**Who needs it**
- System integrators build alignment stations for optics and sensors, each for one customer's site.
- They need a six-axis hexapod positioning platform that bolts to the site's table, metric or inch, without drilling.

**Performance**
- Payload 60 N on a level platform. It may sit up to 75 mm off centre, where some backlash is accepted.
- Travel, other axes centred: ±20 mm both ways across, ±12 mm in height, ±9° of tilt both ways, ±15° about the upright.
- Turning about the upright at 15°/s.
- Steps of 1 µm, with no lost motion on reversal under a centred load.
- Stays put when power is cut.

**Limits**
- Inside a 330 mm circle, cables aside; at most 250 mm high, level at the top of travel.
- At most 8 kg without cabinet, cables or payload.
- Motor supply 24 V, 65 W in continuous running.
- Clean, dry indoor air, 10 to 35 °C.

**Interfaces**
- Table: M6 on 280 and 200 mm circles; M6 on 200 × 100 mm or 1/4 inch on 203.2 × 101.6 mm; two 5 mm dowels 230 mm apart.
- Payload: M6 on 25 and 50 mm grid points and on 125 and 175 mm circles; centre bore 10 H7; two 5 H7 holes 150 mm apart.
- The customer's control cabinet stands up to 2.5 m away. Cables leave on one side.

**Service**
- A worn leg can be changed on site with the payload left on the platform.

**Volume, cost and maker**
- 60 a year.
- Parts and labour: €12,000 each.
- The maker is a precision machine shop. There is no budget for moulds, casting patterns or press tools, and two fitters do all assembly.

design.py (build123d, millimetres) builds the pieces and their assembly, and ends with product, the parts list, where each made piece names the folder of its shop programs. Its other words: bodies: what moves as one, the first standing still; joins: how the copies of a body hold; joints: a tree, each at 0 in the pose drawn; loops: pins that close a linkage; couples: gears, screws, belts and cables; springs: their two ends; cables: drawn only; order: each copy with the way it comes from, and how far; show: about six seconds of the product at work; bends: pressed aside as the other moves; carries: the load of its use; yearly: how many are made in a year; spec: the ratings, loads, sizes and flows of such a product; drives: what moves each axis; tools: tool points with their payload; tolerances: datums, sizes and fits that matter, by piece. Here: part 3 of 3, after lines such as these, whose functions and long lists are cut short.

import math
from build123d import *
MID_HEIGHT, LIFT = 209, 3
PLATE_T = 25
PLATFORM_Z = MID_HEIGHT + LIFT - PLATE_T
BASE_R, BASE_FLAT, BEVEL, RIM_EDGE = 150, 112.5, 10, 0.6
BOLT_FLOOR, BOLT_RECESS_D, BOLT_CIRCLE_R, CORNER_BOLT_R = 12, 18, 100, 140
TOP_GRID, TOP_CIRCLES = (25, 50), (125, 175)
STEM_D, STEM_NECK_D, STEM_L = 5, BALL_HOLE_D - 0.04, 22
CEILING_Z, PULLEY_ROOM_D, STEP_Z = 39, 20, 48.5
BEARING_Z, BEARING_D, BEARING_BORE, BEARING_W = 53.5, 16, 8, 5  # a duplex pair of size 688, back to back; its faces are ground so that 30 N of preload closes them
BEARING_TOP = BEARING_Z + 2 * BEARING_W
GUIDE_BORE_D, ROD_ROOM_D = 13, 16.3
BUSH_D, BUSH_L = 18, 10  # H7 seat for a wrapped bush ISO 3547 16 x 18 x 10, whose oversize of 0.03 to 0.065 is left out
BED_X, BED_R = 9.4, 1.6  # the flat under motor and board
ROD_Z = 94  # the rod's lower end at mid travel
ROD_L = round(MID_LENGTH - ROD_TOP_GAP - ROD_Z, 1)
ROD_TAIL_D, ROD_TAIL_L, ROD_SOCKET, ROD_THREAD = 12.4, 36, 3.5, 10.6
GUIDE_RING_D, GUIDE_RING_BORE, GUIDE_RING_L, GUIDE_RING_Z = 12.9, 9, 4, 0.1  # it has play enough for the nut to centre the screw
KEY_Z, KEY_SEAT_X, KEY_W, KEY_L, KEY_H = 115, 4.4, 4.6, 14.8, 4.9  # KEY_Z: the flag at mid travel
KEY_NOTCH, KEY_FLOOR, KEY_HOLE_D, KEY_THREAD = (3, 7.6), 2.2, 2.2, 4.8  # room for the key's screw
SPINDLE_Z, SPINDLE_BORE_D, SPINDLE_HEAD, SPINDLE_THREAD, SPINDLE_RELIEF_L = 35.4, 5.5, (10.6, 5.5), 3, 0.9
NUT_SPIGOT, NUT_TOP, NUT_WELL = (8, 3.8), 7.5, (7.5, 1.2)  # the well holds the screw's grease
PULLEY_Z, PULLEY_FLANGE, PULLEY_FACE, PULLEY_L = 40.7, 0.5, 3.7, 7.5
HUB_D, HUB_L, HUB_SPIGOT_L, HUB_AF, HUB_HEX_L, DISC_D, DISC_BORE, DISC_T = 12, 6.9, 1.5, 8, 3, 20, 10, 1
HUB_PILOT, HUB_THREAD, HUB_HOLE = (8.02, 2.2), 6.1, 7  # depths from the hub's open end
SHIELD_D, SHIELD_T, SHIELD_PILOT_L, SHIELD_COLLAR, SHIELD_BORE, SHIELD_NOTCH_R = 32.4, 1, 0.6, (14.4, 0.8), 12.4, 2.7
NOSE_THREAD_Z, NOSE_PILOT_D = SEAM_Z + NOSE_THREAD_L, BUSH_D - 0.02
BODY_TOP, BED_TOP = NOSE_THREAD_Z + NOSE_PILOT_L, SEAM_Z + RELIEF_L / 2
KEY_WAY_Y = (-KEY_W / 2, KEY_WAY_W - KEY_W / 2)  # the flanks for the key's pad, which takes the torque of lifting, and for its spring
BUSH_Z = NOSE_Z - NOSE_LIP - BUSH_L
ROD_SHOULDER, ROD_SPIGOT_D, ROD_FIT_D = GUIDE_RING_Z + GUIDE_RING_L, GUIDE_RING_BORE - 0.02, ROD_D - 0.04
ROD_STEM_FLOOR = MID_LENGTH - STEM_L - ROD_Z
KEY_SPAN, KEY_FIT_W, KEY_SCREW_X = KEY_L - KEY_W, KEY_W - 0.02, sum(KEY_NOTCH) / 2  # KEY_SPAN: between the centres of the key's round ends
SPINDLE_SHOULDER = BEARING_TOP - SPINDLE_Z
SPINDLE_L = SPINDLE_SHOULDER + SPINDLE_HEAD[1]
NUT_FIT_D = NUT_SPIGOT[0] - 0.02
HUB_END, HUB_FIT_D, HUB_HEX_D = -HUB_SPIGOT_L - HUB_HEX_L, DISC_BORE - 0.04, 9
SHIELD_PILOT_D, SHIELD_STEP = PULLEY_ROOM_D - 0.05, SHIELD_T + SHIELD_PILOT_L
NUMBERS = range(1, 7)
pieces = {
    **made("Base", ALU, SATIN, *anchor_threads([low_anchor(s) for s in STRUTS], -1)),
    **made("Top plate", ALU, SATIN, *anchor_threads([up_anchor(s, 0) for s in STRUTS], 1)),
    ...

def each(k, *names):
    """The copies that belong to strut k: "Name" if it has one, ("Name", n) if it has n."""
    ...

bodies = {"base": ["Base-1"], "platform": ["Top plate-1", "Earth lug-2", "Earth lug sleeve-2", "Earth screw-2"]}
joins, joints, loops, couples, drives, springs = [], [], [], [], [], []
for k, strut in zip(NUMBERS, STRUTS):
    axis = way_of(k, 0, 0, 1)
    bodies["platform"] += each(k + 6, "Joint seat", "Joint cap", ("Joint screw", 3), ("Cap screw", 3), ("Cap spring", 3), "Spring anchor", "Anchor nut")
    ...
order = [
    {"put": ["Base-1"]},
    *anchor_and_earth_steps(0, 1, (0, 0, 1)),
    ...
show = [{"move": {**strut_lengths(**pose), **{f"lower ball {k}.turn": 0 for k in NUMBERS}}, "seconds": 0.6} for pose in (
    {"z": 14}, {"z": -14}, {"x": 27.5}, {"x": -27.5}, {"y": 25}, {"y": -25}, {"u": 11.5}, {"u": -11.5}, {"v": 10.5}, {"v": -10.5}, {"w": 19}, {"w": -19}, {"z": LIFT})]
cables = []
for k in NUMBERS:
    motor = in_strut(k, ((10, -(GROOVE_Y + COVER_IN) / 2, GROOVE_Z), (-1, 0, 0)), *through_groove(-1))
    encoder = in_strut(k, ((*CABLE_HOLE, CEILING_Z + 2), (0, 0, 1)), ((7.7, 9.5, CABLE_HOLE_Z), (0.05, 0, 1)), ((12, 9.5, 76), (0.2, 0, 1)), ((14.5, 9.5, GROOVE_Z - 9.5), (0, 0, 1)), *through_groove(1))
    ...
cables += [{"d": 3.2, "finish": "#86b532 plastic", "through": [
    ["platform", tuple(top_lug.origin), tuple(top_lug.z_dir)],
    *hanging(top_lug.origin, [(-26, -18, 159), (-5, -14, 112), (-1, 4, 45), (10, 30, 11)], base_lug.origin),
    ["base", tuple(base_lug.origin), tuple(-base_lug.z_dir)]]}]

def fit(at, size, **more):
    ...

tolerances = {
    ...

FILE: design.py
    # The pilots of nut, screw, ring and nose add up to 0.04 off the bearings' axis (root sum of squares); the guide ring has 0.05 or more to give, and the thread 0.02 more.
    "Strut body": {"general": "ISO 2768-fH", "datums": [[-BEARING_D / 2 + 0.5, 0, BEARING_TOP], [-BEARING_D / 2, 0, BEARING_Z + BEARING_W]], "features": [
        fit((0, 0, BEARING_Z + BEARING_W), "H7", d=BEARING_D, ra=0.8), fit((0, 0, ROD_Z), "H7", d=GUIDE_BORE_D, position=0.02, ra=0.8),
        fit((-NOSE_PILOT_D / 2, 0, BODY_TOP - 1), "h7", position=0.03), fit((0, 0, PULLEY_Z), "H9", d=PULLEY_ROOM_D),
        *[{"at": [BED_X - 1, y, KEY_Z], "place": 0.03, "ra": 0.8} for y in KEY_WAY_Y]]},
    "Nose": {"features": [fit((0, 0, BUSH_Z + BUSH_L / 2), "H7", d=BUSH_D)]},
    "Rod": {"general": "ISO 2768-fH", "datums": [[-ROD_SPIGOT_D / 2 + 1, 0, 0], [-ROD_FIT_D / 2, 0, ROD_TAIL_L + 5]], "features": [
        fit((-ROD_FIT_D / 2, 0, (ROD_TAIL_L + ROD_L) / 2), "h7", ra=0.4), fit((-ROD_SPIGOT_D / 2, 0, ROD_SHOULDER / 2), "h7", position=0.03),
        fit((0, 0, ROD_SOCKET / 2), "H7", d=STEM_D, position=0.02), fit((0, 0, ROD_STEM_FLOOR + 2), "H7", d=STEM_D),
        *[{"at": [KEY_SEAT_X + 0.5, way * KEY_W / 2, KEY_Z - ROD_Z - KEY_SPAN / 2], "place": 0.02} for way in (1, -1)]]},
    "Guide ring": {"features": [fit((0, 0, GUIDE_RING_L / 2), "H7", d=GUIDE_RING_BORE), fit((GUIDE_RING_D / 2, 0, GUIDE_RING_L / 2), "h7", position=0.02, ra=0.8)]},
    "Guide key": {"general": "ISO 2768-fH", "features": [{"at": [KEY_NOTCH[0] / 2, way * KEY_FIT_W / 2, KEY_H / 2], "place": 0.02, "ra": 0.8} for way in (1, -1)]},
    "Lead nut": {"general": "ISO 2768-fH", "features": [fit((NUT_FIT_D / 2, 0, -NUT_SPIGOT[1] / 2), "h7")]},
    "Spindle": {"general": "ISO 2768-fH", "datums": [[-SPINDLE_HEAD[0] / 2 + 0.5, 0, SPINDLE_SHOULDER], [-BEARING_BORE / 2, 0, SPINDLE_SHOULDER - BEARING_W]], "features": [
        fit((-BEARING_BORE / 2, 0, SPINDLE_SHOULDER - BEARING_W), "js5", ra=0.4),  # seat of the 688 pair
        fit((0, 0, SPINDLE_L - 1), "H6", d=NUT_SPIGOT[0], position=0.01)]},
    "Encoder hub": {"general": "ISO 2768-fH", "datums": [[HUB_D / 2 - 1, 0, HUB_L], [HUB_PILOT[0] / 2, 0, HUB_L - 1]], "features": [
        fit((0, 0, HUB_L - 1), "H7", d=HUB_PILOT[0]), fit((HUB_FIT_D / 2, 0, -DISC_T / 2), "h7", position=0.02)]},
    "Dust shield": {"general": "ISO 2768-fH", "features": [fit((0, SHIELD_PILOT_D / 2, SHIELD_T + 0.2), "h9")]}}

product = {
    "name": "Six-axis hexapod positioning platform",
    "yearly": 60,
    "pieces": pieces, "bodies": bodies, "joins": joins, "joints": joints, "loops": loops, "couples": couples, "drives": drives, "springs": springs,
    "bends": [each(k, "Key spring", "Strut body") for k in NUMBERS],
    "tools": [{"on": "Top plate-1", "at": [0, 0, PLATFORM_Z + PLATE_T], "payload_kg": 6.1}],
    "carries": [{"on": ["Top plate-1"], "newtons": 60}],
    "cables": cables, "order": order, "show": show, "tolerances": tolerances,
    "spec": {"grams": 7200, "size": [None, BASE_R + BASE_FLAT, MID_HEIGHT + LIFT], "volts": 24, "watts": 65,
             "mates": [["Top plate-1", "M6"], *[["Top plate-1", f"PCD {d}"] for d in TOP_CIRCLES], ["Base-1", f"PCD {2 * CORNER_BOLT_R}"], ["Base-1", f"PCD {2 * BOLT_CIRCLE_R}"]]},
}
